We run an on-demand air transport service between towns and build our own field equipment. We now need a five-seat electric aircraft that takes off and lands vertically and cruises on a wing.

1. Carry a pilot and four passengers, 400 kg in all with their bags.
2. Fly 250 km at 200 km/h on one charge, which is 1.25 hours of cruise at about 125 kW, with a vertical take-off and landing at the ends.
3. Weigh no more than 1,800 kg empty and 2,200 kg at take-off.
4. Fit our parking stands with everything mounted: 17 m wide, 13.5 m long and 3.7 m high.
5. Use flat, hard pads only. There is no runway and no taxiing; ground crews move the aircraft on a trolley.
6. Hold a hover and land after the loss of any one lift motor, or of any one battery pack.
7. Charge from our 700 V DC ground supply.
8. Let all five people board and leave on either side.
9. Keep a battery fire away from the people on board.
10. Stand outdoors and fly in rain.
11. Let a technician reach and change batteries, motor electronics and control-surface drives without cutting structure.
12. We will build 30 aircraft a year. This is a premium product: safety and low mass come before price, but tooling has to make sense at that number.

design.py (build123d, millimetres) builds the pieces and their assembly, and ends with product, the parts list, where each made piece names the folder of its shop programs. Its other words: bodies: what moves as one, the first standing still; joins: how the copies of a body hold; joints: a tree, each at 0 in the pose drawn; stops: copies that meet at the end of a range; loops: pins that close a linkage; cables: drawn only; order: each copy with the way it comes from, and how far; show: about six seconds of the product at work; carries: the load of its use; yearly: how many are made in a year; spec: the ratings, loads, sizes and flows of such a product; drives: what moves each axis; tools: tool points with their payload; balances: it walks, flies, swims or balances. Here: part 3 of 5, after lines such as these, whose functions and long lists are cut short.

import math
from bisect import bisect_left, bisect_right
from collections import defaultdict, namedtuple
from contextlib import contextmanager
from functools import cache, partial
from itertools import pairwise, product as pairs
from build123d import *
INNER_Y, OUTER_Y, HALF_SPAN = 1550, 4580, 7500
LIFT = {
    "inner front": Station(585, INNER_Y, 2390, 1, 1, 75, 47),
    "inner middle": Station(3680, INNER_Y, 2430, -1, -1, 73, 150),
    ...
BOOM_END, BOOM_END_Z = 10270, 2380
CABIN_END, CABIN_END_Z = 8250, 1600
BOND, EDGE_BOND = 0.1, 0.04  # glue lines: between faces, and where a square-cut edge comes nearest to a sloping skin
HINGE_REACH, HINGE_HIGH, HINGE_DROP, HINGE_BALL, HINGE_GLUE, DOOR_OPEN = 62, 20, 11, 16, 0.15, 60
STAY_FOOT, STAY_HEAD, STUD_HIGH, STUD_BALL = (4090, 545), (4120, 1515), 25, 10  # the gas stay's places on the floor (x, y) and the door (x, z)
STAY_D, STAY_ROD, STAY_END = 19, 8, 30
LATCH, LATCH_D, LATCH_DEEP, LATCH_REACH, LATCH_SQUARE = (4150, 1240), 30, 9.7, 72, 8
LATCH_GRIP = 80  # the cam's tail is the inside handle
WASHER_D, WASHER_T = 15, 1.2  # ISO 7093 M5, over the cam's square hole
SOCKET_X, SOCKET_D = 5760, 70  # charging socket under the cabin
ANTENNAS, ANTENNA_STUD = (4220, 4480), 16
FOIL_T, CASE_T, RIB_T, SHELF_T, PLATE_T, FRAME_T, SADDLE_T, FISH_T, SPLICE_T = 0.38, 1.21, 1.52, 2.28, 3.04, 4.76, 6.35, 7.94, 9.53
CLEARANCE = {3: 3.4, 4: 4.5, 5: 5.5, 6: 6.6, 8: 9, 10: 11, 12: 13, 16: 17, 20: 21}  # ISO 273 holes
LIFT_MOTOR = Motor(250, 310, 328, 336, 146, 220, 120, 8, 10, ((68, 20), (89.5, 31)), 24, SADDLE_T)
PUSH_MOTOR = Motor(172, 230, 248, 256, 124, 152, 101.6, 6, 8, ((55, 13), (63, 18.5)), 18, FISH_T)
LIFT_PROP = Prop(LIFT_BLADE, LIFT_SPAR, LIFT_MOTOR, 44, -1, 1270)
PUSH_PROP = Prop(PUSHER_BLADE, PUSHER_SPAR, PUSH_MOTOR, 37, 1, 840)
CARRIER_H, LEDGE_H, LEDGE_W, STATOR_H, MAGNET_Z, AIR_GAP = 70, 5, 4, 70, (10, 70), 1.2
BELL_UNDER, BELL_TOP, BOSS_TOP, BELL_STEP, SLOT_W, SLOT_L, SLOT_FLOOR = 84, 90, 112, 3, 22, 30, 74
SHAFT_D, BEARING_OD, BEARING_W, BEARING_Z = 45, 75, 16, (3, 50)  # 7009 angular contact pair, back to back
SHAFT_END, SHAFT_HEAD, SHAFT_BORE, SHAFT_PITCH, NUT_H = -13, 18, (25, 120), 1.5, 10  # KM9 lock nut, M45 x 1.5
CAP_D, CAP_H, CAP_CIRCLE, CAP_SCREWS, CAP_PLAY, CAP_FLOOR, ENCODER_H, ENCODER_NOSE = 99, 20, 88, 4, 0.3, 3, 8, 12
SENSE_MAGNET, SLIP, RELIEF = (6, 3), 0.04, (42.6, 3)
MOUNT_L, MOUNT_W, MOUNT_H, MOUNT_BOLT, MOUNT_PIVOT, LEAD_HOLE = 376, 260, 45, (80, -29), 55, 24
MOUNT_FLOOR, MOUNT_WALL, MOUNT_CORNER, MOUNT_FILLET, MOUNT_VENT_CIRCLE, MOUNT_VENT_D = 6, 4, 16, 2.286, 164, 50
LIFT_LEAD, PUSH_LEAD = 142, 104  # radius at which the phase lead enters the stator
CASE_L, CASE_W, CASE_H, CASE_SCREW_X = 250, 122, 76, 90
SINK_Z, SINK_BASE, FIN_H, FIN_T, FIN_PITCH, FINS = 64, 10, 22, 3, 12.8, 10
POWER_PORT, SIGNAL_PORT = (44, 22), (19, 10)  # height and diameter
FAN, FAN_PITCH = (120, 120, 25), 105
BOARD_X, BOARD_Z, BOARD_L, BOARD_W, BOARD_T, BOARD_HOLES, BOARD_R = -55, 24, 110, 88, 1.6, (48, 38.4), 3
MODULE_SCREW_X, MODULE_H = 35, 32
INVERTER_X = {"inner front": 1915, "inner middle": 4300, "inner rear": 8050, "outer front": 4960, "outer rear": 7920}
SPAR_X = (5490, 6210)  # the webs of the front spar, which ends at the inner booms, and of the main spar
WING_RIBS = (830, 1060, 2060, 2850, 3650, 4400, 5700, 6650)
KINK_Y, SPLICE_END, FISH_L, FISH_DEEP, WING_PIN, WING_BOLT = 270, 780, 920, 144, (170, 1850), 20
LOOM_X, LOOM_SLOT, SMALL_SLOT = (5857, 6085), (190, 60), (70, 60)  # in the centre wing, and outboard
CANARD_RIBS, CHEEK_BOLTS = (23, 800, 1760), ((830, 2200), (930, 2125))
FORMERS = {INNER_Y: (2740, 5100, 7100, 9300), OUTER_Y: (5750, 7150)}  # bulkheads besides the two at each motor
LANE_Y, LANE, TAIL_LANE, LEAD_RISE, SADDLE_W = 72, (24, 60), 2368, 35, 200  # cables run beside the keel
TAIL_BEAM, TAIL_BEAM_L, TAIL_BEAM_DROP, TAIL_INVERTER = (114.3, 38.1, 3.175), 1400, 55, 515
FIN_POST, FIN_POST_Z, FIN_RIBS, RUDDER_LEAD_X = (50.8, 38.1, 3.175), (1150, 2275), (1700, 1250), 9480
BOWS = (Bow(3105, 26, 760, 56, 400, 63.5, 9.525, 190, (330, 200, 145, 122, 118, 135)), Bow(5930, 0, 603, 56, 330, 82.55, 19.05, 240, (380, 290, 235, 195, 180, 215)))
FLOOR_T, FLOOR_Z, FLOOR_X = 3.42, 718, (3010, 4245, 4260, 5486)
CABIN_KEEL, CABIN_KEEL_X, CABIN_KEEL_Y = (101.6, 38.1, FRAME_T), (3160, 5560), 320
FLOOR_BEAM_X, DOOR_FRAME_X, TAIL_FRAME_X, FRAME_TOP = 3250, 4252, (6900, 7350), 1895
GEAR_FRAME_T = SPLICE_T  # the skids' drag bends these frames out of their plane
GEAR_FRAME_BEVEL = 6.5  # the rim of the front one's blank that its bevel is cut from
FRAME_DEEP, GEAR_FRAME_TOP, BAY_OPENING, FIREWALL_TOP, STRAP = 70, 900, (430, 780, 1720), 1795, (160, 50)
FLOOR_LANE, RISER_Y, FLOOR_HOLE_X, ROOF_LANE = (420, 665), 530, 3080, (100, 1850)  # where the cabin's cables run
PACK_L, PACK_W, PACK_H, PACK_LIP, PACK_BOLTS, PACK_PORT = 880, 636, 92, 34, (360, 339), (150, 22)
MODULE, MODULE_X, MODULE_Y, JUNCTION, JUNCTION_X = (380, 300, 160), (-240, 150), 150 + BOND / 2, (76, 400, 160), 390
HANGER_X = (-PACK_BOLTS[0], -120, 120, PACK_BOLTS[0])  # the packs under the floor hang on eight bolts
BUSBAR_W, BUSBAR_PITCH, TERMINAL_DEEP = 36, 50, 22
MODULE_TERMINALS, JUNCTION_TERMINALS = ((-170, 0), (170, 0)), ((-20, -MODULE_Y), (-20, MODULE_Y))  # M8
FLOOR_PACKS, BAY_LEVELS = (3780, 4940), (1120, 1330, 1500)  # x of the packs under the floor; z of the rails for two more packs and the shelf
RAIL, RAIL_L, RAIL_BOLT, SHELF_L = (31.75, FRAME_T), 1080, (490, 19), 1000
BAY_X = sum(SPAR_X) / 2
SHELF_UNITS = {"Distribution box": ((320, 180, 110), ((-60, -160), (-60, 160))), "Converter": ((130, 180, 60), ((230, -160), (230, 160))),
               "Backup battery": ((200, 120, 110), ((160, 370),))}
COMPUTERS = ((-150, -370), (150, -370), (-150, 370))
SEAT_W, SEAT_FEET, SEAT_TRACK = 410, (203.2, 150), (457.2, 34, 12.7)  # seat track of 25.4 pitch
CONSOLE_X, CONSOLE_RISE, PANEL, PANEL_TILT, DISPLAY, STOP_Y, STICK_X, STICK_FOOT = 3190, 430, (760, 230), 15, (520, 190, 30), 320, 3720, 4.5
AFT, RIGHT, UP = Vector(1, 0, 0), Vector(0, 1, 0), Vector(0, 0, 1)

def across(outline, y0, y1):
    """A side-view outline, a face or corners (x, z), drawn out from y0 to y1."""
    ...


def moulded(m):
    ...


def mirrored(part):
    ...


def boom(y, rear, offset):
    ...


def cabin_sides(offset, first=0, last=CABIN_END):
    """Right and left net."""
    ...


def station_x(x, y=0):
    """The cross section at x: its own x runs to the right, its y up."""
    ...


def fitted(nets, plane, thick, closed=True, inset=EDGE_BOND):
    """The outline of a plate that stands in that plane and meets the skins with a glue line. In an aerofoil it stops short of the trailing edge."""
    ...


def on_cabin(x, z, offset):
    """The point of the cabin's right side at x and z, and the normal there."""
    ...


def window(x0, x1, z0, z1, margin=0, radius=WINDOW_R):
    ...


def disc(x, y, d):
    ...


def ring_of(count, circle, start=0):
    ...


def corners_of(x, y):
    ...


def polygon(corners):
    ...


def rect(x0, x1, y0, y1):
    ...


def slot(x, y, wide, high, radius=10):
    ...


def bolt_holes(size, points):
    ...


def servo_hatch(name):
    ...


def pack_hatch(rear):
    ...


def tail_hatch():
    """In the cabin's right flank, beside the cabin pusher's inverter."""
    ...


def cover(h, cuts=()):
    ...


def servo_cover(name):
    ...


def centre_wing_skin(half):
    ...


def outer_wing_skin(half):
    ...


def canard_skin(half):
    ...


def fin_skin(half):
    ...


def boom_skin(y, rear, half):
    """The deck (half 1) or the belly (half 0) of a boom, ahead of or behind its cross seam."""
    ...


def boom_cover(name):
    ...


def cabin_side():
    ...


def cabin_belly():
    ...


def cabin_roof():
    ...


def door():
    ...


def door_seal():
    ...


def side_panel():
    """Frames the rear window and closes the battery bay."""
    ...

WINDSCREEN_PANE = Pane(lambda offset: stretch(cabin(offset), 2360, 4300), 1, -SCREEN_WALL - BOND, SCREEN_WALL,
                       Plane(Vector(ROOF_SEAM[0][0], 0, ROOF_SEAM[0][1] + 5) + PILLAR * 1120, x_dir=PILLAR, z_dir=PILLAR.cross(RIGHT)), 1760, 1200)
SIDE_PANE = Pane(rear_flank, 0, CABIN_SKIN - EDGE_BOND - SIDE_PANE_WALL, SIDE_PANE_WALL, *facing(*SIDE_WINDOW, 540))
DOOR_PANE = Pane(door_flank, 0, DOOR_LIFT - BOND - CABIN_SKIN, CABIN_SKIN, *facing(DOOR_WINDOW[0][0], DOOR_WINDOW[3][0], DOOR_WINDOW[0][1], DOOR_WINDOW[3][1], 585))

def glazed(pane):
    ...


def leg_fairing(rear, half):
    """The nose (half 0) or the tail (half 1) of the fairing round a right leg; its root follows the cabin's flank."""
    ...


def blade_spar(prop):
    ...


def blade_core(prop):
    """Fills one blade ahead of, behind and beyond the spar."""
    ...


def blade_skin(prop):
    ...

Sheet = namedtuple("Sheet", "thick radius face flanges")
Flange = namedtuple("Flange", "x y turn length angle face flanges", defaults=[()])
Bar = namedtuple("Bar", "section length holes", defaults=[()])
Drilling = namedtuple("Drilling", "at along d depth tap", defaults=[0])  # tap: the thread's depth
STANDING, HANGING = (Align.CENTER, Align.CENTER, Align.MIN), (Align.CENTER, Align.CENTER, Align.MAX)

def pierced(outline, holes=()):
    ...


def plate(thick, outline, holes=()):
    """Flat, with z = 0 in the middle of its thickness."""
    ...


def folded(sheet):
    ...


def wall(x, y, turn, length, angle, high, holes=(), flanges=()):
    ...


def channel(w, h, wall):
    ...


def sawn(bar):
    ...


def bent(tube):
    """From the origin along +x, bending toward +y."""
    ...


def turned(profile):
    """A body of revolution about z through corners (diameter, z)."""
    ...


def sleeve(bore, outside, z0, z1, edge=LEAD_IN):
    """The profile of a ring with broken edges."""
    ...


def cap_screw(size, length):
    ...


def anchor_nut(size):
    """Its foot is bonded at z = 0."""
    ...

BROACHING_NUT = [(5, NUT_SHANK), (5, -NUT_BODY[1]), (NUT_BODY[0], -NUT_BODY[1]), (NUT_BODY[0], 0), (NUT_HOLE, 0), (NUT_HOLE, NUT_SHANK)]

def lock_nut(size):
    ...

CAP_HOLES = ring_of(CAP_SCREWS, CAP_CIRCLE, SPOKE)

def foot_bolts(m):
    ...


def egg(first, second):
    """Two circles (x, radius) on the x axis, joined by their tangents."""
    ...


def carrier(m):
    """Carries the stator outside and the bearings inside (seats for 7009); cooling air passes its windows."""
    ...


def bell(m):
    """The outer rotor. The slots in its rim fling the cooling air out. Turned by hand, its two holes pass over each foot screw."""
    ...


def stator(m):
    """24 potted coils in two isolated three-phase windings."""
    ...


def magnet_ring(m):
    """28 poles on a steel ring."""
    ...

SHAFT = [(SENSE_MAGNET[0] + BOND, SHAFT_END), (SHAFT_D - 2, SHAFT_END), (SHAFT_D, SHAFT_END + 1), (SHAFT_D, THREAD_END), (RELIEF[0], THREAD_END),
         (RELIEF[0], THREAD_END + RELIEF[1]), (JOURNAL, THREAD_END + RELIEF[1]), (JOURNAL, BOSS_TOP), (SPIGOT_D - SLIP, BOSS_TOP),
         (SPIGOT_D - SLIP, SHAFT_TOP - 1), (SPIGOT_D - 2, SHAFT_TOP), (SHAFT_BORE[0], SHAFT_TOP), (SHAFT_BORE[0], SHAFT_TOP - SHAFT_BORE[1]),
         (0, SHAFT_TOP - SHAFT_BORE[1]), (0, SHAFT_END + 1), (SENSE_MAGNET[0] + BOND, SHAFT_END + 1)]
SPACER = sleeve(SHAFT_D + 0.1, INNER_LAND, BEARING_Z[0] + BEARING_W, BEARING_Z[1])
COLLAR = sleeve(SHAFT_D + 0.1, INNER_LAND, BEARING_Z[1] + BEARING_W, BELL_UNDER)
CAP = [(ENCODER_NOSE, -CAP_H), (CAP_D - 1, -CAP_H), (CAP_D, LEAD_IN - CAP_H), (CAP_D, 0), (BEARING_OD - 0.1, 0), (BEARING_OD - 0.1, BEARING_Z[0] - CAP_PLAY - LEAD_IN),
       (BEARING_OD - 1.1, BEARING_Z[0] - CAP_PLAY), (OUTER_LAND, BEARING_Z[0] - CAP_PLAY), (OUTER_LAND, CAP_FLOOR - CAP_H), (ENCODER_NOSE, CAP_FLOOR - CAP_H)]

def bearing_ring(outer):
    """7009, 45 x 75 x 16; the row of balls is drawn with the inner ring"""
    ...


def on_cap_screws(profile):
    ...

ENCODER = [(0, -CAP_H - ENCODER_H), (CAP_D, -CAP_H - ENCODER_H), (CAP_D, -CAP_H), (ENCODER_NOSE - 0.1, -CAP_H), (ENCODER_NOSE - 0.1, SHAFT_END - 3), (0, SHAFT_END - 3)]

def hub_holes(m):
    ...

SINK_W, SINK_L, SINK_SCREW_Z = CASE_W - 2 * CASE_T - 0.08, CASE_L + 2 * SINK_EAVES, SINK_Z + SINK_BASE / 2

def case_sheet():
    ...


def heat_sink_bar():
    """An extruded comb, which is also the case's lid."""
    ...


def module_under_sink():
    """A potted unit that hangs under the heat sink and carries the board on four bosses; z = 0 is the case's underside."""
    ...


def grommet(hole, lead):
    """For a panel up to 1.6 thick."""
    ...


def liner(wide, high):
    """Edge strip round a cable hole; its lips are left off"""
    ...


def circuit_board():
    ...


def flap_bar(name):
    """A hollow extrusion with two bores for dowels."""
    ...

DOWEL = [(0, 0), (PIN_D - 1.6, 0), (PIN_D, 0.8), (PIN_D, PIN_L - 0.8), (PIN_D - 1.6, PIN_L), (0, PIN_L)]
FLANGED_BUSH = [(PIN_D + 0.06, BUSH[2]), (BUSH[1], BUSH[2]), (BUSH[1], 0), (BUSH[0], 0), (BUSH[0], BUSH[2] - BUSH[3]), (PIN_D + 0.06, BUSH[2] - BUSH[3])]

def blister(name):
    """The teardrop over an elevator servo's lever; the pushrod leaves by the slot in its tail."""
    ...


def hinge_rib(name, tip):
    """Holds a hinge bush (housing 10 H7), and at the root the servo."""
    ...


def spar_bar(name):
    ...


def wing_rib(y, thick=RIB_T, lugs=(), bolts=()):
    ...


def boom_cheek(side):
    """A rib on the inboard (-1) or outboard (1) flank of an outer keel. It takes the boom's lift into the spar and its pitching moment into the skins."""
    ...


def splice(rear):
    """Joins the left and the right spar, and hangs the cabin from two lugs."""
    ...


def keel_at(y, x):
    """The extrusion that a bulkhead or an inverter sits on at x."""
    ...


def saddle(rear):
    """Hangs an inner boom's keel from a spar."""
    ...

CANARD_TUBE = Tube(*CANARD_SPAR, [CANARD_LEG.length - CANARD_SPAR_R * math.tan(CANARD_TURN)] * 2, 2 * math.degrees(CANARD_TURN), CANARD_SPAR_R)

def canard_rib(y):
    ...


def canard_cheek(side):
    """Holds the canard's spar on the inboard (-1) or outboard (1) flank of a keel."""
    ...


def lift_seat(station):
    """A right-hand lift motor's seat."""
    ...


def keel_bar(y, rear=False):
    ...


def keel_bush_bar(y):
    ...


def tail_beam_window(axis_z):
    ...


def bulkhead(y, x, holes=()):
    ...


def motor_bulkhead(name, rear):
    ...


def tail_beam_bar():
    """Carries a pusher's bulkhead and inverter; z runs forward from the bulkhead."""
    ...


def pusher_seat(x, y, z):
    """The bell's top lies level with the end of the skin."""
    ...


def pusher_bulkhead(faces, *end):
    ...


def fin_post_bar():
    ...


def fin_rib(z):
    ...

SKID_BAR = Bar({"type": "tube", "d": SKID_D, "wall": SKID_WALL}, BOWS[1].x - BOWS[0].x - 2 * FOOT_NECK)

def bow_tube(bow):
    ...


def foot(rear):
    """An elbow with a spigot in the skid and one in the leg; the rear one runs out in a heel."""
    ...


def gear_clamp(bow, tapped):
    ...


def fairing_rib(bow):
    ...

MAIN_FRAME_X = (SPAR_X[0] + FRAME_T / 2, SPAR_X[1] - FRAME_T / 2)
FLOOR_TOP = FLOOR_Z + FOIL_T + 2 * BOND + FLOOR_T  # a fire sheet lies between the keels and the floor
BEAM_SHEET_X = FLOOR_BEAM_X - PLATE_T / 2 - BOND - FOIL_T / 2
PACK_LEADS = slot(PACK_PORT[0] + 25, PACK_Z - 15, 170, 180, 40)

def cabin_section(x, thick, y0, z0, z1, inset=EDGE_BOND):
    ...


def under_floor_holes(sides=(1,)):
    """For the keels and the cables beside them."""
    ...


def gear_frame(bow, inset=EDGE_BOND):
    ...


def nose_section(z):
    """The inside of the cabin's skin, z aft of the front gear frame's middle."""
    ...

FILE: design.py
@cache
def make_door_frame_half():
    opening = cabin_section(DOOR_FRAME_X, PLATE_T, -100, FLOOR_Z, 3000, FRAME_DEEP)
    return plate(PLATE_T, cabin_section(DOOR_FRAME_X, PLATE_T, BOND, 0, 3000), [opening, *under_floor_holes(), PACK_LEADS])


def rail_bolts(sides=(1,)):
    return [(s * RAIL_BOLT[0], z - RAIL_BOLT[1]) for z in BAY_LEVELS for s in sides]


def main_frame_half(rear):
    y, z0, z1 = BAY_OPENING
    holes = [window(-y, y, z0, z1, 0, 120), *bolt_holes(WING_BOLT, [WING_PIN]), *bolt_holes(6, rail_bolts())]
    if not rear:
        holes += [*under_floor_holes(), disc(*ROOF_LANE, LEAD_HOLE), PACK_LEADS, *(disc(620, z, 140) for z in (930, 1150, 1370))]
    return plate(FRAME_T, cabin_section(MAIN_FRAME_X[rear], FRAME_T, BOND, 0, FRAME_TOP), holes)


@cache
def make_fire_wall():
    return plate(FOIL_T, cabin_section(SPAR_X[0], FOIL_T, -1000, FLOOR_TOP + 4, FIREWALL_TOP, 6), [disc(y, z, 16) for y, z in rail_bolts((-1, 1))])


def tail_frame(x):
    top = CABIN_END_Z - TAIL_BEAM_DROP
    openings = [cabin_section(x, PLATE_T, -1000, *span, FRAME_DEEP) for span in ((0, top - 80), (top + 12, 3000))]
    return plate(PLATE_T, fitted(cabin_sides(0), station_x(x), PLATE_T), [*openings, tail_beam_window(CABIN_END_Z)])


def cabin_keel_bar(side):
    """On the right side x runs down, on the left up; the packs hang under the lower flange."""
    holes = [Drilling((side * CABIN_KEEL[0] / 2, PACK_BOLTS[1] - CABIN_KEEL_Y, x + u - CABIN_KEEL_X[0]), AFT * -side, CLEARANCE[8], 7)
             for x, u in pairs(FLOOR_PACKS, HANGER_X)]
    return Bar(channel(*CABIN_KEEL), CABIN_KEEL_X[1] - CABIN_KEEL_X[0], holes)


def rail_bar():
    """An angle: its x leg carries a pack or the shelf, its y leg hangs on the frame."""
    reach = BAY_X - SPAR_X[0] - FRAME_T - PACK_BOLTS[1]
    holes = [hole for s in (-1, 1) for hole in (Drilling((reach, 0, RAIL_L / 2 + s * PACK_BOLTS[0]), RIGHT, CLEARANCE[8], 7),
                                                Drilling((0, RAIL_BOLT[1], RAIL_L / 2 + s * RAIL_BOLT[0]), AFT, CLEARANCE[6], 7))]
    return Bar({"type": "angle", "w": RAIL[0], "h": RAIL[0], "wall": RAIL[1]}, RAIL_L, holes)


FLOOR_BOLTS = [(CONSOLE_X + 35, -80), (CONSOLE_X + 35, 80), (STICK_X - 62, 0), (STICK_X + 62, 0)]


def floor_panel(rear, thick=FLOOR_T):
    """The floor, or the fire sheet under it."""
    x0, x1 = FLOOR_X[2 * rear:2 * rear + 2]
    edge = [Vector(x, on_cabin(x, FLOOR_Z, 0)[0].Y - 4) for k in range(7) for x in [x0 + (x1 - x0) * k / 6]]
    other = [Vector(p.X, -p.Y) for p in edge]
    outline = Face(Wire([Edge.make_spline(edge), Edge.make_line(edge[-1], other[-1]), Edge.make_spline(other[::-1]), Edge.make_line(other[0], edge[0])]))
    return plate(thick, outline, [] if rear else [*bolt_holes(6, FLOOR_BOLTS), slot(FLOOR_HOLE_X, 0, *SMALL_SLOT)])


def pack_sheet():
    """Tray and lid of a battery pack are the same piece."""
    radius = 2
    back = radius + RIB_T
    x, y = PACK_L / 2 - back, PACK_W / 2 - back
    bolts = bolt_holes(8, [(u, PACK_BOLTS[1] - PACK_W / 2 - radius) for u in HANGER_X])
    lip = wall(0, PACK_H - 2 * back, 0, 2 * x, -90, PACK_LIP - radius, bolts)
    ends = [wall(s * x, 0, -s * 90, 2 * y, 90, PACK_H - back - 0.5, [disc(PACK_PORT[0], PACK_H / 2 - back, PACK_PORT[1])] if s > 0 else []) for s in (-1, 1)]
    return Sheet(RIB_T, radius, polygon(corners_of(x, y)), [wall(0, s * y, 90 - s * 90, 2 * x, 90, PACK_H - 2 * back, (), [lip]) for s in (-1, 1)] + ends)

@cache
def make_battery_module():
    """Pouch cells with fireproof padding, strapped between two end plates."""
    long, wide, high = MODULE
    with BuildPart() as piece:
        Box(long, wide, high, align=STANDING)
        with GridLocations(30, wide, 11, 2):
            Box(3, 6, high, align=STANDING, mode=Mode.SUBTRACT)
        with Locations([(x, y, high) for x, y in MODULE_TERMINALS]):
            Hole(4, TERMINAL_DEEP)
    return piece.part


@cache
def make_battery_junction_unit():
    with BuildPart() as piece:
        Box(*JUNCTION, align=STANDING)
        fillet(piece.edges().filter_by(Axis.Z), 8)
        with Locations([(x, y, JUNCTION[2]) for x, y in JUNCTION_TERMINALS]):
            Hole(4, TERMINAL_DEEP)
    return piece.part


def busbar(pitch):
    return plate(PLATE_T, slot(0, 0, pitch + 26, BUSBAR_W, 5), bolt_holes(8, ring_of(2, pitch)))


def unit_screws(size):
    return ring_of(2, size[0] - 40)


def cased_unit(size):
    with BuildPart() as piece:
        Box(*size, align=STANDING)
        fillet(piece.edges().filter_by(Axis.Z), 8)
        with Locations(unit_screws(size)):
            Cylinder(2.5, 16, align=STANDING, mode=Mode.SUBTRACT)
    return piece.part


@cache
def make_shelf():
    units = [(x + u, y) for size, places in SHELF_UNITS.values() for x, y in places for u, _ in unit_screws(size)]
    units += [(x + s * CASE_SCREW_X, y) for x, y in COMPUTERS for s in (-1, 1)]
    return plate(PLATE_T, slot(0, 0, PACK_W + 2 * PACK_LIP, SHELF_L), [*bolt_holes(8, corners_of(*PACK_BOLTS[::-1])), *bolt_holes(5, units), slot(0, 0, 560, 90, 40)])


# ================================================================ cabin equipment
@cache
def make_seat():
    """Faces -x; z = 0 is the top of its tracks."""
    (x, y), lean = SEAT_FEET, Pos(190, 0, 250) * Rot(0, 14, 0)
    with BuildPart() as piece:
        for place, size in ((Pos(-20, 0, 200) * Rot(0, 5, 0), (470, SEAT_W, 90)), (lean, (90, SEAT_W - 10, 580)), (lean * Pos(-8, 0, 540), (84, 240, 230))):
            with BuildPart(place):
                Box(*size, align=STANDING)
                fillet(edges().filter_by(Axis.Y), 40)
        with Locations((0, -y), (0, y)):
            Box(2 * x + 40, 30, 8, align=STANDING)
            with Locations((60 - x, 0), (x - 60, 0)):
                Box(40, 20, 235, align=STANDING)
        with Locations(corners_of(x, y)):
            Cylinder(CLEARANCE[8] / 2, 20, mode=Mode.SUBTRACT)
    return piece.part


@cache
def make_seat_track():
    with BuildPart() as piece:
        Box(*SEAT_TRACK, align=STANDING)
        with Locations((0, 0, SEAT_TRACK[2])):
            with GridLocations(25.4, 0, 15, 1):
                Hole(10, 8)
        with Locations(ring_of(2, 2 * SEAT_FEET[0])):
            Hole(4)
    return piece.part


def console_sheet():
    """A pedestal with a foot and a tilted panel; y = 0 is where the foot's bend begins."""
    radius, wide, (panel_w, panel_h) = 3, 240, PANEL
    holes = [*bolt_holes(4, [(s * 200, PANEL_MIDDLE) for s in (-1, 1)]), disc(0, PANEL_MIDDLE, 30), disc(STOP_Y, PANEL_MIDDLE, STOP_D + 0.3)]
    panel = pierced([rect(-wide / 2, wide / 2, 0, PANEL_MIDDLE), slot(0, PANEL_MIDDLE, panel_w, panel_h, 40)], holes)
    bolts = bolt_holes(6, [(y, x - CONSOLE_X - radius - SHELF_T / 2) for x, y in FLOOR_BOLTS[:2]])
    return Sheet(SHELF_T, radius, pierced(rect(-wide / 2, wide / 2, 0, CONSOLE_RISE), [disc(0, 40, LEAD_HOLE)]),
                 [wall(0, 0, 180, wide, 90, 50, bolts), Flange(0, CONSOLE_RISE, 0, wide, -PANEL_TILT, panel)])


PANEL_MIDDLE, STOP_D, STOP_DEEP = PANEL[1] / 2 + 20, 22, 47
STOP_GUARD = [(60, 0), (60, 48), (56, 48), (56, 2), (29.5, 2)]  # a collar that stands above the head
STOP_BUTTON = [(0, -13), (STOP_D, -13), (STOP_D, 0), *STOP_GUARD, (29.5, 11), (18, 11), (18, 20), (40, 20), (40, 31), (34, 37), (22, 39), (0, 39)]


@cache
def make_stop_contacts():
    with BuildPart() as piece:
        with Locations((0, 0, -STOP_DEEP)):
            Box(29.5, 38, STOP_DEEP + STOP_BUTTON[0][1], align=STANDING)
    return piece.part


@cache
def make_display():
    with BuildPart() as piece:
        Box(*DISPLAY, align=STANDING)
        fillet(piece.edges().filter_by(Axis.Z), 12)
        with Locations((0, 0, DISPLAY[2])):
            Box(DISPLAY[0] - 30, DISPLAY[1] - 30, 3, mode=Mode.SUBTRACT)
        with Locations(ring_of(2, 400)):
            Cylinder(2, 10, align=STANDING, mode=Mode.SUBTRACT)
    return piece.part


@cache
def make_side_stick():
    with BuildPart() as piece:
        Box(150, 90, STICK_FOOT, align=STANDING)
        add(turned([(0, 3), (84, 3), (84, 340), (24, 380), (24, 410), (40, 420), (36, 510), (48, 530), (30, 555), (0, 555)]))
        with Locations([(x - STICK_X, y) for x, y in FLOOR_BOLTS[2:]]):
            Hole(CLEARANCE[6] / 2)
    return piece.part


SOCKET = [(0, -75), (SOCKET_D, -75), (SOCKET_D, 0), (100, 0), (100, 4), (88, 9), (0, 9)]
SOCKET_NUT = (86, -16.3, -4.3)
ANTENNA = [(0, -20), (ANTENNA_STUD, -20), (ANTENNA_STUD, 0), (76, 0), (76, 10), (60, 20), (30, 25), (0, 26)]


@cache
def make_hinge_base():
    """A fork with a ball between its cheeks; z = 0 is on the pillar, the door lies toward +x."""
    with BuildPart() as piece:
        Box(26, 60, 3, align=STANDING)
        add([across(window(-11, 11, 0, HINGE_HIGH + 10, 0, 2), s * 12, s * 18) for s in (-1, 1)] + [across(disc(0, HINGE_HIGH, 8), -13, 13)])
        with Locations(Pos(0, 0, HINGE_HIGH) * Rot(90, 0, 0)):
            Sphere(HINGE_BALL / 2)
    return piece.part


@cache
def make_hinge_arm():
    """Its origin is the ball's middle."""
    with BuildPart() as piece:
        add(across(pierced([disc(0, 0, 24), rect(0, HINGE_REACH + 5, -5, 5), rect(HINGE_REACH - 5, HINGE_REACH + 5, 1 - HINGE_DROP, 0)]), -6, 6))
        with Locations((HINGE_REACH, 0, -HINGE_DROP)):
            Box(24, 60, 3, align=STANDING)
        Sphere(HINGE_BALL / 2 + 0.03, rotation=(90, 0, 0), mode=Mode.SUBTRACT)
    return piece.part


@cache
def make_stay_bracket():
    """A bonded angle with a ball stud along x."""
    with BuildPart() as piece:
        Box(40, 40, 2.5, align=STANDING)
        with Locations((16, 0)):
            Box(4, 24, STUD_HIGH + 8, align=STANDING)
        with Locations(Pos(0, 0, STUD_HIGH) * Rot(0, 90, 0)):
            Sphere(STUD_BALL / 2)
            Cylinder(2.5, 15, align=STANDING)
    return piece.part


def stay_half(profile):
    """A ball socket at the origin, and the rod or tube along z."""
    with BuildPart() as piece:
        add(turned([(0, 6), (5.5, 6), (5.5, STAY_END), *profile]))
        with Locations(Rot(0, 90, 0)):
            Cylinder(8, 6)
            Sphere(STUD_BALL / 2 + 0.03, mode=Mode.SUBTRACT)
    return piece.part


def make_stay_rod():
    piston = stay_length(DOOR_OPEN) / 2
    return stay_half([(STAY_ROD, STAY_END), (STAY_ROD, piston), (STAY_D - 2.1, piston), (STAY_D - 2.1, piston + 12), (0, piston + 12)])


def make_stay_tube():
    gland = stay_length(DOOR_OPEN) / 2
    return stay_half([(STAY_D, STAY_END), (STAY_D, gland + STAY_END), (STAY_ROD + 0.1, gland + STAY_END), (STAY_ROD + 0.1, gland), (STAY_D - 2, gland),
                      (STAY_D - 2, STAY_END + 5), (0, STAY_END + 5)])


def latch_cam_sheet():
    """The tongue turns behind the door's jamb; the tail is bent inward as a grip."""
    face = pierced([egg((0, 14), (LATCH_REACH - 10, 10)), rect(-LATCH_GRIP, 0, -12, 12)], [polygon(corners_of(*[LATCH_SQUARE / 2 + 0.1] * 2))])
    return Sheet(FRAME_T, 8, face, [wall(-LATCH_GRIP, 0, 90, 24, -90, 30)])


LATCH_BODY = [(16.1, 3), (44, 3), (48, 0), (LATCH_D, 0), (LATCH_D, 0.1 - LATCH_DEEP), (16.1, 0.1 - LATCH_DEEP)]


@cache
def make_latch_handle():
    with BuildPart() as piece:
        extrude(Pos(0, 0, 3.1) * egg((-85, 7), (0, 14)), 9, UP)
        with Locations((0, 0, -LATCH_DEEP)):
            Cylinder(8, LATCH_DEEP + 4, align=STANDING)
            Box(LATCH_SQUARE, LATCH_SQUARE, FRAME_T - 0.3, align=HANGING)
            Cylinder(2.5, 20, mode=Mode.SUBTRACT)
    return piece.part


# ================================================================ the moulded, formed and printed pieces
def make_centre_wing_upper_skin():
    return moulded(centre_wing_skin(1))


def make_centre_wing_lower_skin():
    return moulded(centre_wing_skin(0))


def make_canard_upper_skin():
    return moulded(canard_skin(1))


def make_canard_lower_skin():
    return moulded(canard_skin(0))


def make_cabin_roof():
    return moulded(cabin_roof())


def make_cabin_belly():
    return moulded(cabin_belly())


@cache
def make_wing_upper_skin_right():
    return moulded(outer_wing_skin(1))


def make_wing_upper_skin_left():
    return mirrored(make_wing_upper_skin_right())


@cache
def make_wing_lower_skin_right():
    return moulded(outer_wing_skin(0))


def make_wing_lower_skin_left():
    return mirrored(make_wing_lower_skin_right())


@cache
def make_cabin_side_right():
    return moulded(cabin_side())


def make_cabin_side_left():
    return mirrored(make_cabin_side_right())


@cache
def make_inner_boom_front_belly_right():
    return moulded(boom_skin(INNER_Y, 0, 0))


def make_inner_boom_front_belly_left():
    return mirrored(make_inner_boom_front_belly_right())


@cache
def make_inner_boom_front_deck_right():
    return moulded(boom_skin(INNER_Y, 0, 1))


def make_inner_boom_front_deck_left():
    return mirrored(make_inner_boom_front_deck_right())


@cache
def make_inner_boom_rear_belly_right():
    return moulded(boom_skin(INNER_Y, 1, 0))


def make_inner_boom_rear_belly_left():
    return mirrored(make_inner_boom_rear_belly_right())


@cache
def make_inner_boom_rear_deck_right():
    return moulded(boom_skin(INNER_Y, 1, 1))


def make_inner_boom_rear_deck_left():
    return mirrored(make_inner_boom_rear_deck_right())


@cache
def make_outer_boom_front_belly_right():
    return moulded(boom_skin(OUTER_Y, 0, 0))


def make_outer_boom_front_belly_left():
    return mirrored(make_outer_boom_front_belly_right())


@cache
def make_outer_boom_front_deck_right():
    return moulded(boom_skin(OUTER_Y, 0, 1))


def make_outer_boom_front_deck_left():
    return mirrored(make_outer_boom_front_deck_right())


@cache
def make_outer_boom_rear_belly_right():
    return moulded(boom_skin(OUTER_Y, 1, 0))


def make_outer_boom_rear_belly_left():
    return mirrored(make_outer_boom_rear_belly_right())


@cache
def make_outer_boom_rear_deck_right():
    return moulded(boom_skin(OUTER_Y, 1, 1))


def make_outer_boom_rear_deck_left():
    return mirrored(make_outer_boom_rear_deck_right())


def make_fin_port_skin():
    return moulded(fin_skin(0))


def make_fin_starboard_skin():
    return moulded(fin_skin(1))


@cache
def make_door_right():
    return moulded(door())


def make_door_left():
    return mirrored(make_door_right())


@cache
def make_side_panel_right():
    return moulded(side_panel())


def make_side_panel_left():
    return mirrored(make_side_panel_right())


@cache
def make_door_seal_right():
    return moulded(door_seal())


def make_door_seal_left():
    return mirrored(make_door_seal_right())


@cache
def make_front_strut_fairing_nose_right():
    return moulded(leg_fairing(0, 0))


def make_front_strut_fairing_nose_left():
    return mirrored(make_front_strut_fairing_nose_right())


@cache
def make_front_strut_fairing_tail_right():
    return moulded(leg_fairing(0, 1))


def make_front_strut_fairing_tail_left():
    return mirrored(make_front_strut_fairing_tail_right())


@cache
def make_rear_strut_fairing_nose_right():
    return moulded(leg_fairing(1, 0))


def make_rear_strut_fairing_nose_left():
    return mirrored(make_rear_strut_fairing_nose_right())


@cache
def make_rear_strut_fairing_tail_right():
    return moulded(leg_fairing(1, 1))


def make_rear_strut_fairing_tail_left():
    return mirrored(make_rear_strut_fairing_tail_right())


@cache
def make_lift_propeller_ccw():
    return blade_skin(LIFT_PROP)


def make_lift_propeller_cw():
    return mirrored(make_lift_propeller_ccw())


def make_pusher_propeller():
    return blade_skin(PUSH_PROP)


def make_windscreen():
    return glazed(WINDSCREEN_PANE)


@cache
def make_side_window_right():
    return glazed(SIDE_PANE)


def make_side_window_left():
    return mirrored(make_side_window_right())


@cache
def make_door_window_right():
    return glazed(DOOR_PANE)


def make_door_window_left():
    return mirrored(make_door_window_right())


def make_inner_front_inverter_cover():
    return moulded(boom_cover("inner front"))


def make_inner_middle_inverter_cover():
    return moulded(boom_cover("inner middle"))


def make_inner_rear_inverter_cover():
    return moulded(boom_cover("inner rear"))


def make_outer_front_inverter_cover():
    return moulded(boom_cover("outer front"))


def make_outer_rear_inverter_cover():
    return moulded(boom_cover("outer rear"))


def make_tail_inverter_cover():
    return moulded(boom_cover("tail"))


def make_front_battery_cover():
    return moulded(cover(pack_hatch(0)))


def make_rear_battery_cover():
    return moulded(cover(pack_hatch(1)))


@cache
def make_cabin_inverter_cover_right():
    return moulded(cover(tail_hatch()))


def make_cabin_inverter_cover_left():
    return mirrored(make_cabin_inverter_cover_right())


def make_rudder_servo_cover():
    return moulded(servo_cover("Rudder"))


@cache
def make_aileron_servo_cover_right():
    return moulded(servo_cover("Aileron"))


def make_aileron_servo_cover_left():
    return mirrored(make_aileron_servo_cover_right())


@cache
def make_inner_elevator_servo_cover_right():
    return moulded(servo_cover("Inner elevator"))


def make_inner_elevator_servo_cover_left():
    return mirrored(make_inner_elevator_servo_cover_right())


@cache
def make_outer_elevator_servo_cover_right():
    return moulded(servo_cover("Outer elevator"))


def make_outer_elevator_servo_cover_left():
    return mirrored(make_outer_elevator_servo_cover_right())


@cache
def make_inner_elevator_blister_right():
    return moulded(blister("Inner elevator"))


def make_inner_elevator_blister_left():
    return mirrored(make_inner_elevator_blister_right())


@cache
def make_outer_elevator_blister_right():
    return moulded(blister("Outer elevator"))


def make_outer_elevator_blister_left():
    return mirrored(make_outer_elevator_blister_right())


# ================================================================ the laser-cut pieces
def make_wing_rib_1():
    return wing_rib(WING_RIBS[0])


def make_wing_rib_2():
    return wing_rib(WING_RIBS[1])


def make_wing_rib_3():
    return wing_rib(WING_RIBS[2])


def make_wing_rib_4():
    return wing_rib(WING_RIBS[3])


def make_wing_rib_5():
    return wing_rib(WING_RIBS[4])


def make_wing_rib_6():
    return wing_rib(WING_RIBS[5])


def make_wing_rib_7():
    return wing_rib(WING_RIBS[6])


def make_wing_rib_8():
    return wing_rib(WING_RIBS[7])


def make_saddle_front():
    return saddle(0)


def make_front_gear_frame():
    """Its edge is bevelled to lie on the steep skin of the nose."""
    with BuildPart() as piece:
        add(gear_frame(BOWS[0], -GEAR_FRAME_BEVEL))
        loft([nose_section(s * GEAR_FRAME_T / 2) for s in (-1, 1)], ruled=True, mode=Mode.INTERSECT)
    return piece.part


def make_front_fairing_rib():
    return fairing_rib(BOWS[0])


def make_front_main_frame_half():
    return main_frame_half(0)


def make_front_floor():
    return floor_panel(0)


def make_fin_rib_1():
    return fin_rib(FIN_RIBS[0])


def make_tail_frame_1():
    return tail_frame(TAIL_FRAME_X[0])


def make_splice_front():
    return splice(0)


def make_inner_front_bulkhead_1():
    return motor_bulkhead("inner front", 0)


def make_inner_middle_bulkhead_1():
    return motor_bulkhead("inner middle", 0)


def make_inner_rear_bulkhead_1():
    return motor_bulkhead("inner rear", 0)


def make_outer_front_bulkhead_1():
    return motor_bulkhead("outer front", 0)


def make_outer_rear_bulkhead_1():
    return motor_bulkhead("outer rear", 0)


def make_saddle_rear():
    return saddle(1)


def make_rear_gear_frame():
    return gear_frame(BOWS[1])


def make_rear_fairing_rib():
    return fairing_rib(BOWS[1])


def make_rear_main_frame_half():
    return main_frame_half(1)


def make_rear_floor():
    return floor_panel(1)


def make_front_fire_sheet():
    return floor_panel(0, FOIL_T)


def make_rear_fire_sheet():
    return floor_panel(1, FOIL_T)


def make_beam_fire_sheet():
    """Shuts the floor beam's openings, but for the keels and the cables on the right."""
    left_keel, _, *right = under_floor_holes((-1, 1))
    return plate(FOIL_T, cabin_section(BEAM_SHEET_X, FOIL_T, -1000, 0, FLOOR_Z), [left_keel, *right])


def make_fin_rib_2():
    return fin_rib(FIN_RIBS[1])


def make_tail_frame_2():
    return tail_frame(TAIL_FRAME_X[1])


def make_splice_rear():
    return splice(1)


def make_inner_front_bulkhead_2():
    return motor_bulkhead("inner front", 1)


def make_inner_middle_bulkhead_2():
    return motor_bulkhead("inner middle", 1)


def make_inner_rear_bulkhead_2():
    return motor_bulkhead("inner rear", 1)


def make_outer_front_bulkhead_2():
    return motor_bulkhead("outer front", 1)


def make_outer_rear_bulkhead_2():
    return motor_bulkhead("outer rear", 1)


def make_inner_former_1():
    return bulkhead(INNER_Y, FORMERS[INNER_Y][0])


def make_inner_former_2():
    return bulkhead(INNER_Y, FORMERS[INNER_Y][1])


def make_inner_former_3():
    return bulkhead(INNER_Y, FORMERS[INNER_Y][2])


def make_inner_former_4():
    return bulkhead(INNER_Y, FORMERS[INNER_Y][3])


def make_outer_former_1():
    return bulkhead(OUTER_Y, FORMERS[OUTER_Y][0])


def make_outer_former_2():
    return bulkhead(OUTER_Y, FORMERS[OUTER_Y][1])


def make_aileron_root_rib():
    return hinge_rib("Aileron", 0)


def make_aileron_tip_rib():
    return hinge_rib("Aileron", 1)


def make_inner_elevator_root_rib():
    return hinge_rib("Inner elevator", 0)


def make_inner_elevator_tip_rib():
    return hinge_rib("Inner elevator", 1)


def make_outer_elevator_root_rib():
    return hinge_rib("Outer elevator", 0)


def make_outer_elevator_tip_rib():
    return hinge_rib("Outer elevator", 1)


def make_rudder_root_rib():
    return hinge_rib("Rudder", 0)


def make_rudder_tip_rib():
    return hinge_rib("Rudder", 1)


def make_canard_inner_rib():
    return canard_rib(CANARD_RIBS[1])


def make_canard_outer_rib():
    return canard_rib(CANARD_RIBS[2])


def make_canard_inner_cheek():
    return canard_cheek(-1)


def make_canard_outer_cheek():
    return canard_cheek(1)


def make_frame_strap():
    return plate(PLATE_T, slot(0, 0, *STRAP))


def make_busbar():
    return busbar(BUSBAR_PITCH)


def make_bridge_busbar():
    return busbar(2 * MODULE_Y)


def make_hub_plate():
    return plate(LIFT_MOTOR.plate, disc(0, 0, LIFT_MOTOR.boss + 4), hub_holes(LIFT_MOTOR))


def make_boom_pusher_bulkhead():
    return pusher_bulkhead(boom(INNER_Y, 1, 0), BOOM_END, INNER_Y, BOOM_END_Z)


def make_cabin_pusher_bulkhead():
    return pusher_bulkhead(cabin_sides(0), CABIN_END, 0, CABIN_END_Z)


def make_wing_inner_cheek():
    return boom_cheek(-1)


def make_wing_outer_cheek():
    return boom_cheek(1)


# ================================================================ the folded pieces
def make_latch_cam():
    return folded(latch_cam_sheet())


def make_electronics_case():
    return folded(case_sheet())


def make_battery_pack_shell():
    return folded(pack_sheet())


def make_console():
    return folded(console_sheet())


# ================================================================ the sawn and bent pieces
def make_front_bow():
    return bent(bow_tube(BOWS[0]))


def make_rear_bow():
    return bent(bow_tube(BOWS[1]))


def make_inner_boom_keel():
    return sawn(keel_bar(INNER_Y))


def make_outer_boom_keel():
    return sawn(keel_bar(OUTER_Y))


def make_aileron():
    return sawn(flap_bar("Aileron"))


def make_inner_elevator():
    return sawn(flap_bar("Inner elevator"))


def make_outer_elevator():
    return sawn(flap_bar("Outer elevator"))


def make_rudder():
    return sawn(flap_bar("Rudder"))


def make_centre_front_spar():
    return sawn(spar_bar("Centre front spar"))


def make_centre_rear_spar():
    return sawn(spar_bar("Centre rear spar"))


def make_outer_spar():
    return sawn(spar_bar("Outer spar"))


def make_tip_spar():
    return sawn(spar_bar("Tip spar"))


def make_inner_keel_bush():
    return sawn(keel_bush_bar(INNER_Y))


def make_outer_keel_bush():
    return sawn(keel_bush_bar(OUTER_Y))


def make_inner_boom_rear_keel():
    return sawn(keel_bar(INNER_Y, rear=True))


def make_tail_beam():
    return sawn(tail_beam_bar())


def make_fin_post():
    return sawn(fin_post_bar())


def make_cabin_keel_right():
    return sawn(cabin_keel_bar(1))


def make_cabin_keel_left():
    return sawn(cabin_keel_bar(-1))


def make_bay_rail():
    return sawn(rail_bar())


def make_heat_sink():
    return sawn(heat_sink_bar())


def make_skid():
    return sawn(SKID_BAR)


def make_canard_spar():
    return bent(CANARD_TUBE)


# ================================================================ the machined and forged pieces
def make_front_skid_elbow():
    return foot(0)


def make_front_gear_clamp_cap():
    return gear_clamp(BOWS[0], tapped=False)


def make_front_gear_clamp_block():
    return gear_clamp(BOWS[0], tapped=True)


def make_rear_skid_elbow():
    return foot(1)


def make_rear_gear_clamp_cap():
    return gear_clamp(BOWS[1], tapped=False)


def make_rear_gear_clamp_block():
    return gear_clamp(BOWS[1], tapped=True)


def make_lift_motor_carrier():
    return carrier(LIFT_MOTOR)


def make_lift_motor_bell():
    return bell(LIFT_MOTOR)


def make_pusher_motor_carrier():
    return carrier(PUSH_MOTOR)


def make_pusher_motor_bell():
    return bell(PUSH_MOTOR)


def make_motor_shaft():
    return turned(SHAFT)


def make_bearing_spacer():
    return turned(SPACER)


def make_shaft_collar():
    return turned(COLLAR)


def make_bearing_cap():
    return on_cap_screws(CAP)


def make_lift_blade_spar_ccw():
    return blade_spar(LIFT_PROP)


def make_lift_blade_spar_cw():
    return mirrored(make_lift_blade_spar_ccw())


def make_pusher_blade_spar():
    return blade_spar(PUSH_PROP)


def make_lift_blade_core_ccw():
    return moulded(blade_core(LIFT_PROP))


def make_lift_blade_core_cw():
    return mirrored(make_lift_blade_core_ccw())


def make_pusher_blade_core():
    return moulded(blade_core(PUSH_PROP))


# ================================================================ the boards
def make_inverter_board():
    return circuit_board()


def make_flight_computer_board():
    return circuit_board()


# ================================================================ the bought units
def make_lift_motor_stator():
    return stator(LIFT_MOTOR)


def make_lift_motor_magnet_ring():
    return magnet_ring(LIFT_MOTOR)


def make_pusher_motor_stator():
    return stator(PUSH_MOTOR)


def make_pusher_motor_magnet_ring():
    return magnet_ring(PUSH_MOTOR)


def make_bearing_outer_ring():
    return bearing_ring(True)


def make_bearing_inner_ring():
    return bearing_ring(False)


def make_encoder_magnet():
    return turned([(0, 0), (SENSE_MAGNET[0], 0), SENSE_MAGNET, (0, SENSE_MAGNET[1])])


def make_rotor_encoder():
    return on_cap_screws(ENCODER)


def make_power_module():
    return module_under_sink()


def make_inertial_unit():
    return module_under_sink()


def make_dowel_8x40():
    return turned(DOWEL)


def make_hinge_bush():
    return turned(FLANGED_BUSH)


def make_distribution_box():
    return cased_unit(SHELF_UNITS["Distribution box"][0])


def make_converter():
    return cased_unit(SHELF_UNITS["Converter"][0])


def make_backup_battery():
    return cased_unit(SHELF_UNITS["Backup battery"][0])


def make_stop_button():
    return turned(STOP_BUTTON)


def make_stop_button_nut():
    return turned(sleeve(STOP_D, 29, -SHELF_T - 6, -SHELF_T))


def make_charging_socket():
    return turned(SOCKET)


def make_charging_socket_nut():
    return turned(sleeve(SOCKET_D, *SOCKET_NUT))


def make_satellite_antenna():
    return turned(ANTENNA)


def make_latch_body():
    return turned(LATCH_BODY)


def make_grommet_22():
    return grommet(POWER_PORT[1], POWER)


def make_grommet_10():
    return grommet(SIGNAL_PORT[1], SIGNAL)


def make_lane_liner():
    return liner(*LANE)


def make_loom_liner():
    return liner(*LOOM_SLOT)


def make_slot_liner():
    return liner(*SMALL_SLOT)


def make_hole_liner():
    return liner(LEAD_HOLE, LEAD_HOLE)


def make_anchor_nut_m8():
    return anchor_nut(8)


def make_broaching_nut_m5():
    return turned(BROACHING_NUT)


def make_washer_m5():
    return turned(sleeve(5.3, WASHER_D, 0, WASHER_T, 0.1))


# ================================================================ the screws and nuts
def make_screw_m3x8():
    return cap_screw(3, 8)


def make_screw_m4x10():
    return cap_screw(4, 10)


def make_screw_m4x16():
    return cap_screw(4, 16)


def make_screw_m4x35():
    return cap_screw(4, 35)


def make_screw_m4x55():
    return cap_screw(4, 55)


def make_screw_m5x8():
    return cap_screw(5, 8)


def make_screw_m5x12():
    return cap_screw(5, 12)


def make_screw_m5x16():
    return cap_screw(5, 16)


def make_screw_m5x40():
    return cap_screw(5, 40)


def make_screw_m6x16():
    return cap_screw(6, 16)


def make_screw_m6x20():
    return cap_screw(6, 20)


def make_screw_m8x20():
    return cap_screw(8, 20)


def make_screw_m8x65():
    return cap_screw(8, 65)


def make_screw_m8x90():
    return cap_screw(8, 90)


def make_screw_m8x120():
    return cap_screw(8, 120)


def make_screw_m10x25():
    return cap_screw(10, 25)


def make_screw_m10x55():
    return cap_screw(10, 55)


def make_screw_m10x65():
    return cap_screw(10, 65)


def make_screw_m10x70():
    return cap_screw(10, 70)


def make_screw_m10x90():
    return cap_screw(10, 90)


def make_screw_m16x40():
    return cap_screw(16, 40)


def make_screw_m16x50():
    return cap_screw(16, 50)


def make_screw_m16x55():
    return cap_screw(16, 55)


def make_screw_m20x50():
    return cap_screw(20, 50)


def make_lock_nut_m5():
    return lock_nut(5)


def make_lock_nut_m6():
    return lock_nut(6)

def make_lock_nut_m8():
    return lock_nut(8)


def make_lock_nut_m10():
    return lock_nut(10)


def make_lock_nut_m16():
    return lock_nut(16)


def make_lock_nut_m20():
    return lock_nut(20)


# ================================================================ placing: copies, bodies, joins and the order of assembly
PLACES, BODIES, JOINS, STEPS = defaultdict(list), defaultdict(list, airframe=[]), [], [[]]
JOINTS, DRIVES, LOOPS, STOPS = [], [], [], []
SIDES, FLIP = {"right": 1, "left": -1}, Rot(180, 0, 0)


def xyz(vector):
    return [round(c, 5) for c in Vector(vector)]


def at(place, *point):
    return (Location(place) * Pos(*point)).position


def put(name, place=Location(), body="airframe"):
    PLACES[name].append(Location(place))
    BODIES[body].append(copy := f"{name}-{len(PLACES[name])}")
    return copy


def step(copies, way=None, travel=0, *then):
    """The next step of assembly: these copies come from that way, or by several moves."""
    moves = {"path": [xyz(way * travel), *map(xyz, then)]} if then else {"from": xyz(way), "travel": travel} if way else {}
    STEPS[-1].append({"put": [copies] if isinstance(copies, str) else copies, **moves})
    return copies


@contextmanager
def group(name, *moves):
    """What is built aside, and then put in as one."""
    STEPS.append([])
    yield
    steps = STEPS.pop()
    STEPS[-1].append({"group": name, "steps": steps})
    step("@" + name, *moves)


def join(copy, *others, how="glue"):
    JOINS.extend([copy, other, how] for other in others)
    return copy


def flipped(side, vector):
    return Vector(vector.X, side * vector.Y, vector.Z)


def sided(side, place, axis="y"):
    """The place on that side for a piece that is symmetric across its own `axis`."""
    p = Plane(Location(place))
    x, z = (flipped(side, way) * (side if axis == name else 1) for name, way in (("x", p.x_dir), ("z", p.z_dir)))
    return Location(Plane(flipped(side, p.origin), x_dir=x, z_dir=z))


def axis_of(place):
    return Plane(Location(place)).z_dir


def screws(size, length, place, points=((0, 0),), grip=0, body="airframe", room=0):
    """Screws whose heads bear on the xy plane of `place`; with a grip they have lock nuts, which come from `room` away."""
    spots = [Location(place) * Pos(*point) for point in points]
    PIECES[name := f"Screw M{size}x{length}, thread lock"] = {"bought": f"ISO4762 M{size}x{length}"}
    step([put(name, spot, body) for spot in spots], axis_of(place), length + 2)
    if grip:
        PIECES[f"Lock nut M{size}"] = {"bought": f"ISO7040 M{size}"}
        step([put(f"Lock nut M{size}", spot * Pos(0, 0, -grip) * FLIP, body) for spot in spots], -axis_of(place), room or round(length - grip + 1))


def hinge(name, moves, point, axis, on="airframe", **more):
    JOINTS.append({"name": name, "type": "hinge", "on": on, "moves": moves, "at": xyz(point), "axis": xyz(axis), **more})


def build_motor(rotor, kind, seat, mount, thick):
    """The carrier goes onto its mount, then bearings, stator, bell, shaft, nut and encoder. Gives the stator and the magnet ring."""
    up, below, feet = axis_of(seat), seat * Pos(0, 0, -CAP_H - ENCODER_H) * FLIP, foot_bolts(LIFT_MOTOR if kind == "Lift" else PUSH_MOTOR)
    join(mount, *step([put("Anchor nut M8", seat * Pos(x, y, -thick)) for x, y in feet], -up, 50))
    holder = step(put(f"{kind} motor carrier", seat), up, 20)
    screws(8, 90, seat * Pos(0, 0, CARRIER_H), feet)
    for z, way in zip(BEARING_Z, (-up, up)):
        step([put("Bearing outer ring", seat * Pos(0, 0, z)), put("Bearing inner ring", seat * Pos(0, 0, z), rotor)], way, 70)
        step(put("Bearing spacer" if way == -up else "Shaft collar", seat, rotor), up, 60)
    coils = join(step(put(f"{kind} motor stator", seat), up, 80), holder)
    with group(f"{rotor} bell", up, 90):
        cup = step(put(f"{kind} motor bell", seat, rotor))
        magnets = join(step(put(f"{kind} motor magnet ring", seat, rotor), -up, 70), cup)
    shaft = step(put("Motor shaft", seat, rotor), up, 130)
    step(put("Shaft nut", seat * Pos(0, 0, BEARING_Z[0] - NUT_H), rotor), -up, 20)
    join(step(put("Encoder magnet", seat * Pos(0, 0, SHAFT_END + 1 - SENSE_MAGNET[1]), rotor), -up, 5), shaft)
    step(put("Bearing cap", seat), -up, 25)
    step(put("Rotor encoder", seat), -up, 10)
    screws(4, 35, below, [(x, -y) for x, y in CAP_HOLES])
    return [coils, magnets]


def press_nuts(seats, panel):
    for seat in seats:
        join(step(put("Broaching nut M5", seat), -axis_of(seat), 10), panel, how="press")


def screw_cover(seats, stack):
    """The cover's screws; `stack` is the thickness of skin and cover."""
    for seat in seats:
        step(put("Cover screw, thread lock", seat * Pos(0, 0, stack + EDGE_BOND)), axis_of(seat), 14)


def with_nuts(name, seats, *moves, place=Location()):
    """A skin gets its nuts on the bench."""
    with group(f"{name.lower()} {len(PLACES[name]) + 1}", *moves):
        press_nuts(seats, copy := step(put(name, place)))
    return copy


def seats_on(side, *hatches):
    return [sided(side, seat) for h in hatches for seat in h.seats]


def servo_seats(name, side):
    return [Pos(0, (side - 1) * INNER_Y) * seat for seat in seats_on(1, servo_hatch(name))] if name == "Rudder" else seats_on(side, servo_hatch(name))


def line_holes(kind, place, points, panel):
    join(panel, *step([put(f"{kind} liner", Location(place) * Pos(*point)) for point in points], axis_of(place), 12))


def fit_grommet(hole, place, panel):
    """Pushed in from the place's +x."""
    join(step(put(f"Grommet {hole}", place * Rot(0, 90, 0)), Plane(place).x_dir, 6), panel, how="snap")  # its rubber lip springs through


def build_case(name, place, module, board, sheet=0):
    """An inverter or a flight computer, screwed to a keel or bolted through a sheet; its power lead leaves toward +x."""
    up, lid = axis_of(place), place * Location(Plane((-SINK_L / 2, 0, SINK_Z), x_dir=RIGHT, z_dir=AFT))
    case = step(put("Electronics case", place * Pos(0, 0, CASE_T / 2)), up, 30)
    for turn, (z, hole) in pairs((0, 180), (POWER_PORT, SIGNAL_PORT)):
        fit_grommet(hole, place * Rot(0, 0, turn) * Pos((CASE_L - CASE_T) / 2, 0, z), case)
    screws(5, 12, place * Pos(0, 0, CASE_T), ring_of(2, 2 * CASE_SCREW_X), sheet and sheet + CASE_T, room=45)
    with group(f"{name} lid", up, 70):
        step(put("Heat sink", lid))
        step(put(module, place), -up, 10)
        screws(5, 40, place * Pos(0, 0, SINK_Z - MODULE_H) * FLIP, ring_of(2, 2 * MODULE_SCREW_X))
        step(put(board, place * Pos(BOARD_X, 0, BOARD_Z + BOARD_T) * FLIP), -up, 10)
        screws(3, 8, place * Pos(BOARD_X, 0, BOARD_Z) * FLIP, corners_of(*BOARD_HOLES))
    for turn in (0, 180):
        screws(4, 10, place * Rot(0, 0, turn) * Pos(0, -CASE_W / 2, SINK_SCREW_Z) * Rot(90, 0, 0), ring_of(2, 2 * CASE_SCREW_X))


def inverter_place(name):
    station, x = LIFT[name], INVERTER_X[name]
    return Pos(x, station.y, keel_at(station.y, x).top) * Rot(0, 0, 180 * (station.x < x))


def tail_inverter_place(x, y, z):
    return Pos(x - BELL_TOP - FRAME_T - TAIL_INVERTER, y, z - TAIL_BEAM_DROP)


def build_lift_drive(name, hand, side):
    station, rotor = LIFT[name], f"{name} {hand} rotor"
    seat = sided(side, lift_seat(station))
    build_case(f"{rotor} inverter", sided(side, inverter_place(name)), "Power module", "Inverter board")
    with group(f"{rotor} motor", UP, 260):
        mount = step(put("Motor mount", seat))
        line_holes("Hole", seat * Pos(0, 0, -MOUNT_FLOOR / 2), [(math.copysign(LIFT_LEAD, INVERTER_X[name] - station.x), 0)], mount)
        by = build_motor(rotor, "Lift", seat, mount, MOUNT_FLOOR)
    for s in (-1, 1):
        face = Plane((s * (MOUNT_L / 2 + PLATE_T), 0, MOUNT_BOLT[1]), x_dir=RIGHT, z_dir=AFT * s)
        screws(8, 20, seat * Location(face), ring_of(2, 2 * MOUNT_BOLT[0]), PLATE_T + MOUNT_WALL)
    hinge(rotor, rotor, at(seat, 0, 0, BEARING_Z[1]), axis_of(seat) * station.hand * side)
    DRIVES.append({"joint": rotor, "by": by, "rated": 300, "peak": 450, "speed": 1450 * 6})


PUSHERS = {"right": (BOOM_END, INNER_Y, BOOM_END_Z), "left": (BOOM_END, -INNER_Y, BOOM_END_Z), "cabin": (CABIN_END, 0, CABIN_END_Z)}


def fan_place(name):
    """The pushers' inverters work all through the cruise, so each has a fan on its fins."""
    return tail_inverter_place(*PUSHERS[name]) * Pos(0, 0, SINK_Z + SINK_BASE + FIN_H)


def build_pusher_drive(name, frames):
    """A tail beam through those frames, with the pusher's inverter, bulkhead and motor. Gives the bulkhead."""
    rotor, seat = f"{name} pusher", Location(pusher_seat(*PUSHERS[name]))
    beam = join(step(put("Tail beam", seat * Pos(0, -TAIL_BEAM_DROP, -FRAME_T) * FLIP), AFT, TAIL_BEAM_L), *frames)
    with group(f"{rotor} motor", AFT, 60):
        end = join(step(put(f"{'Cabin' if name == 'cabin' else 'Boom'} pusher bulkhead", seat * Pos(0, 0, -FRAME_T / 2))), beam)
        line_holes("Hole", seat * Pos(0, 0, -FRAME_T / 2), [(0, PUSH_LEAD)], end)
        by = build_motor(rotor, "Pusher", seat, end, FRAME_T)
    build_case(f"{rotor} inverter", tail_inverter_place(*PUSHERS[name]), "Power module", "Inverter board", TAIL_BEAM[2])
    step(put("Fan", fan_place(name)), UP, 20)
    screws(4, 55, fan_place(name) * Pos(0, 0, FAN[2]), corners_of(FAN_PITCH / 2, FAN_PITCH / 2))
    hinge(rotor, rotor, at(seat, 0, 0, BEARING_Z[1]), -AFT)
    DRIVES.append({"joint": rotor, "by": by, "rated": 200, "peak": 350, "speed": 2400 * 6})
    return end


def fit_propeller(name, place, rotor, way):
    """The cores are bonded to the spar, the skin is cured over them, and the whole goes onto its spigot."""
    with group(f"{rotor} propeller", way, 40):
        spar = step(put(name.replace("propeller", "blade spar"), place, rotor))
        cores = step([put(name.replace("propeller", "blade core"), place * Rot(0, 0, turn), rotor) for turn in (0, 180)], way, 90)
        join(step(put(name, place, rotor), way, 90), join(spar, *cores), *cores, how="overmould")
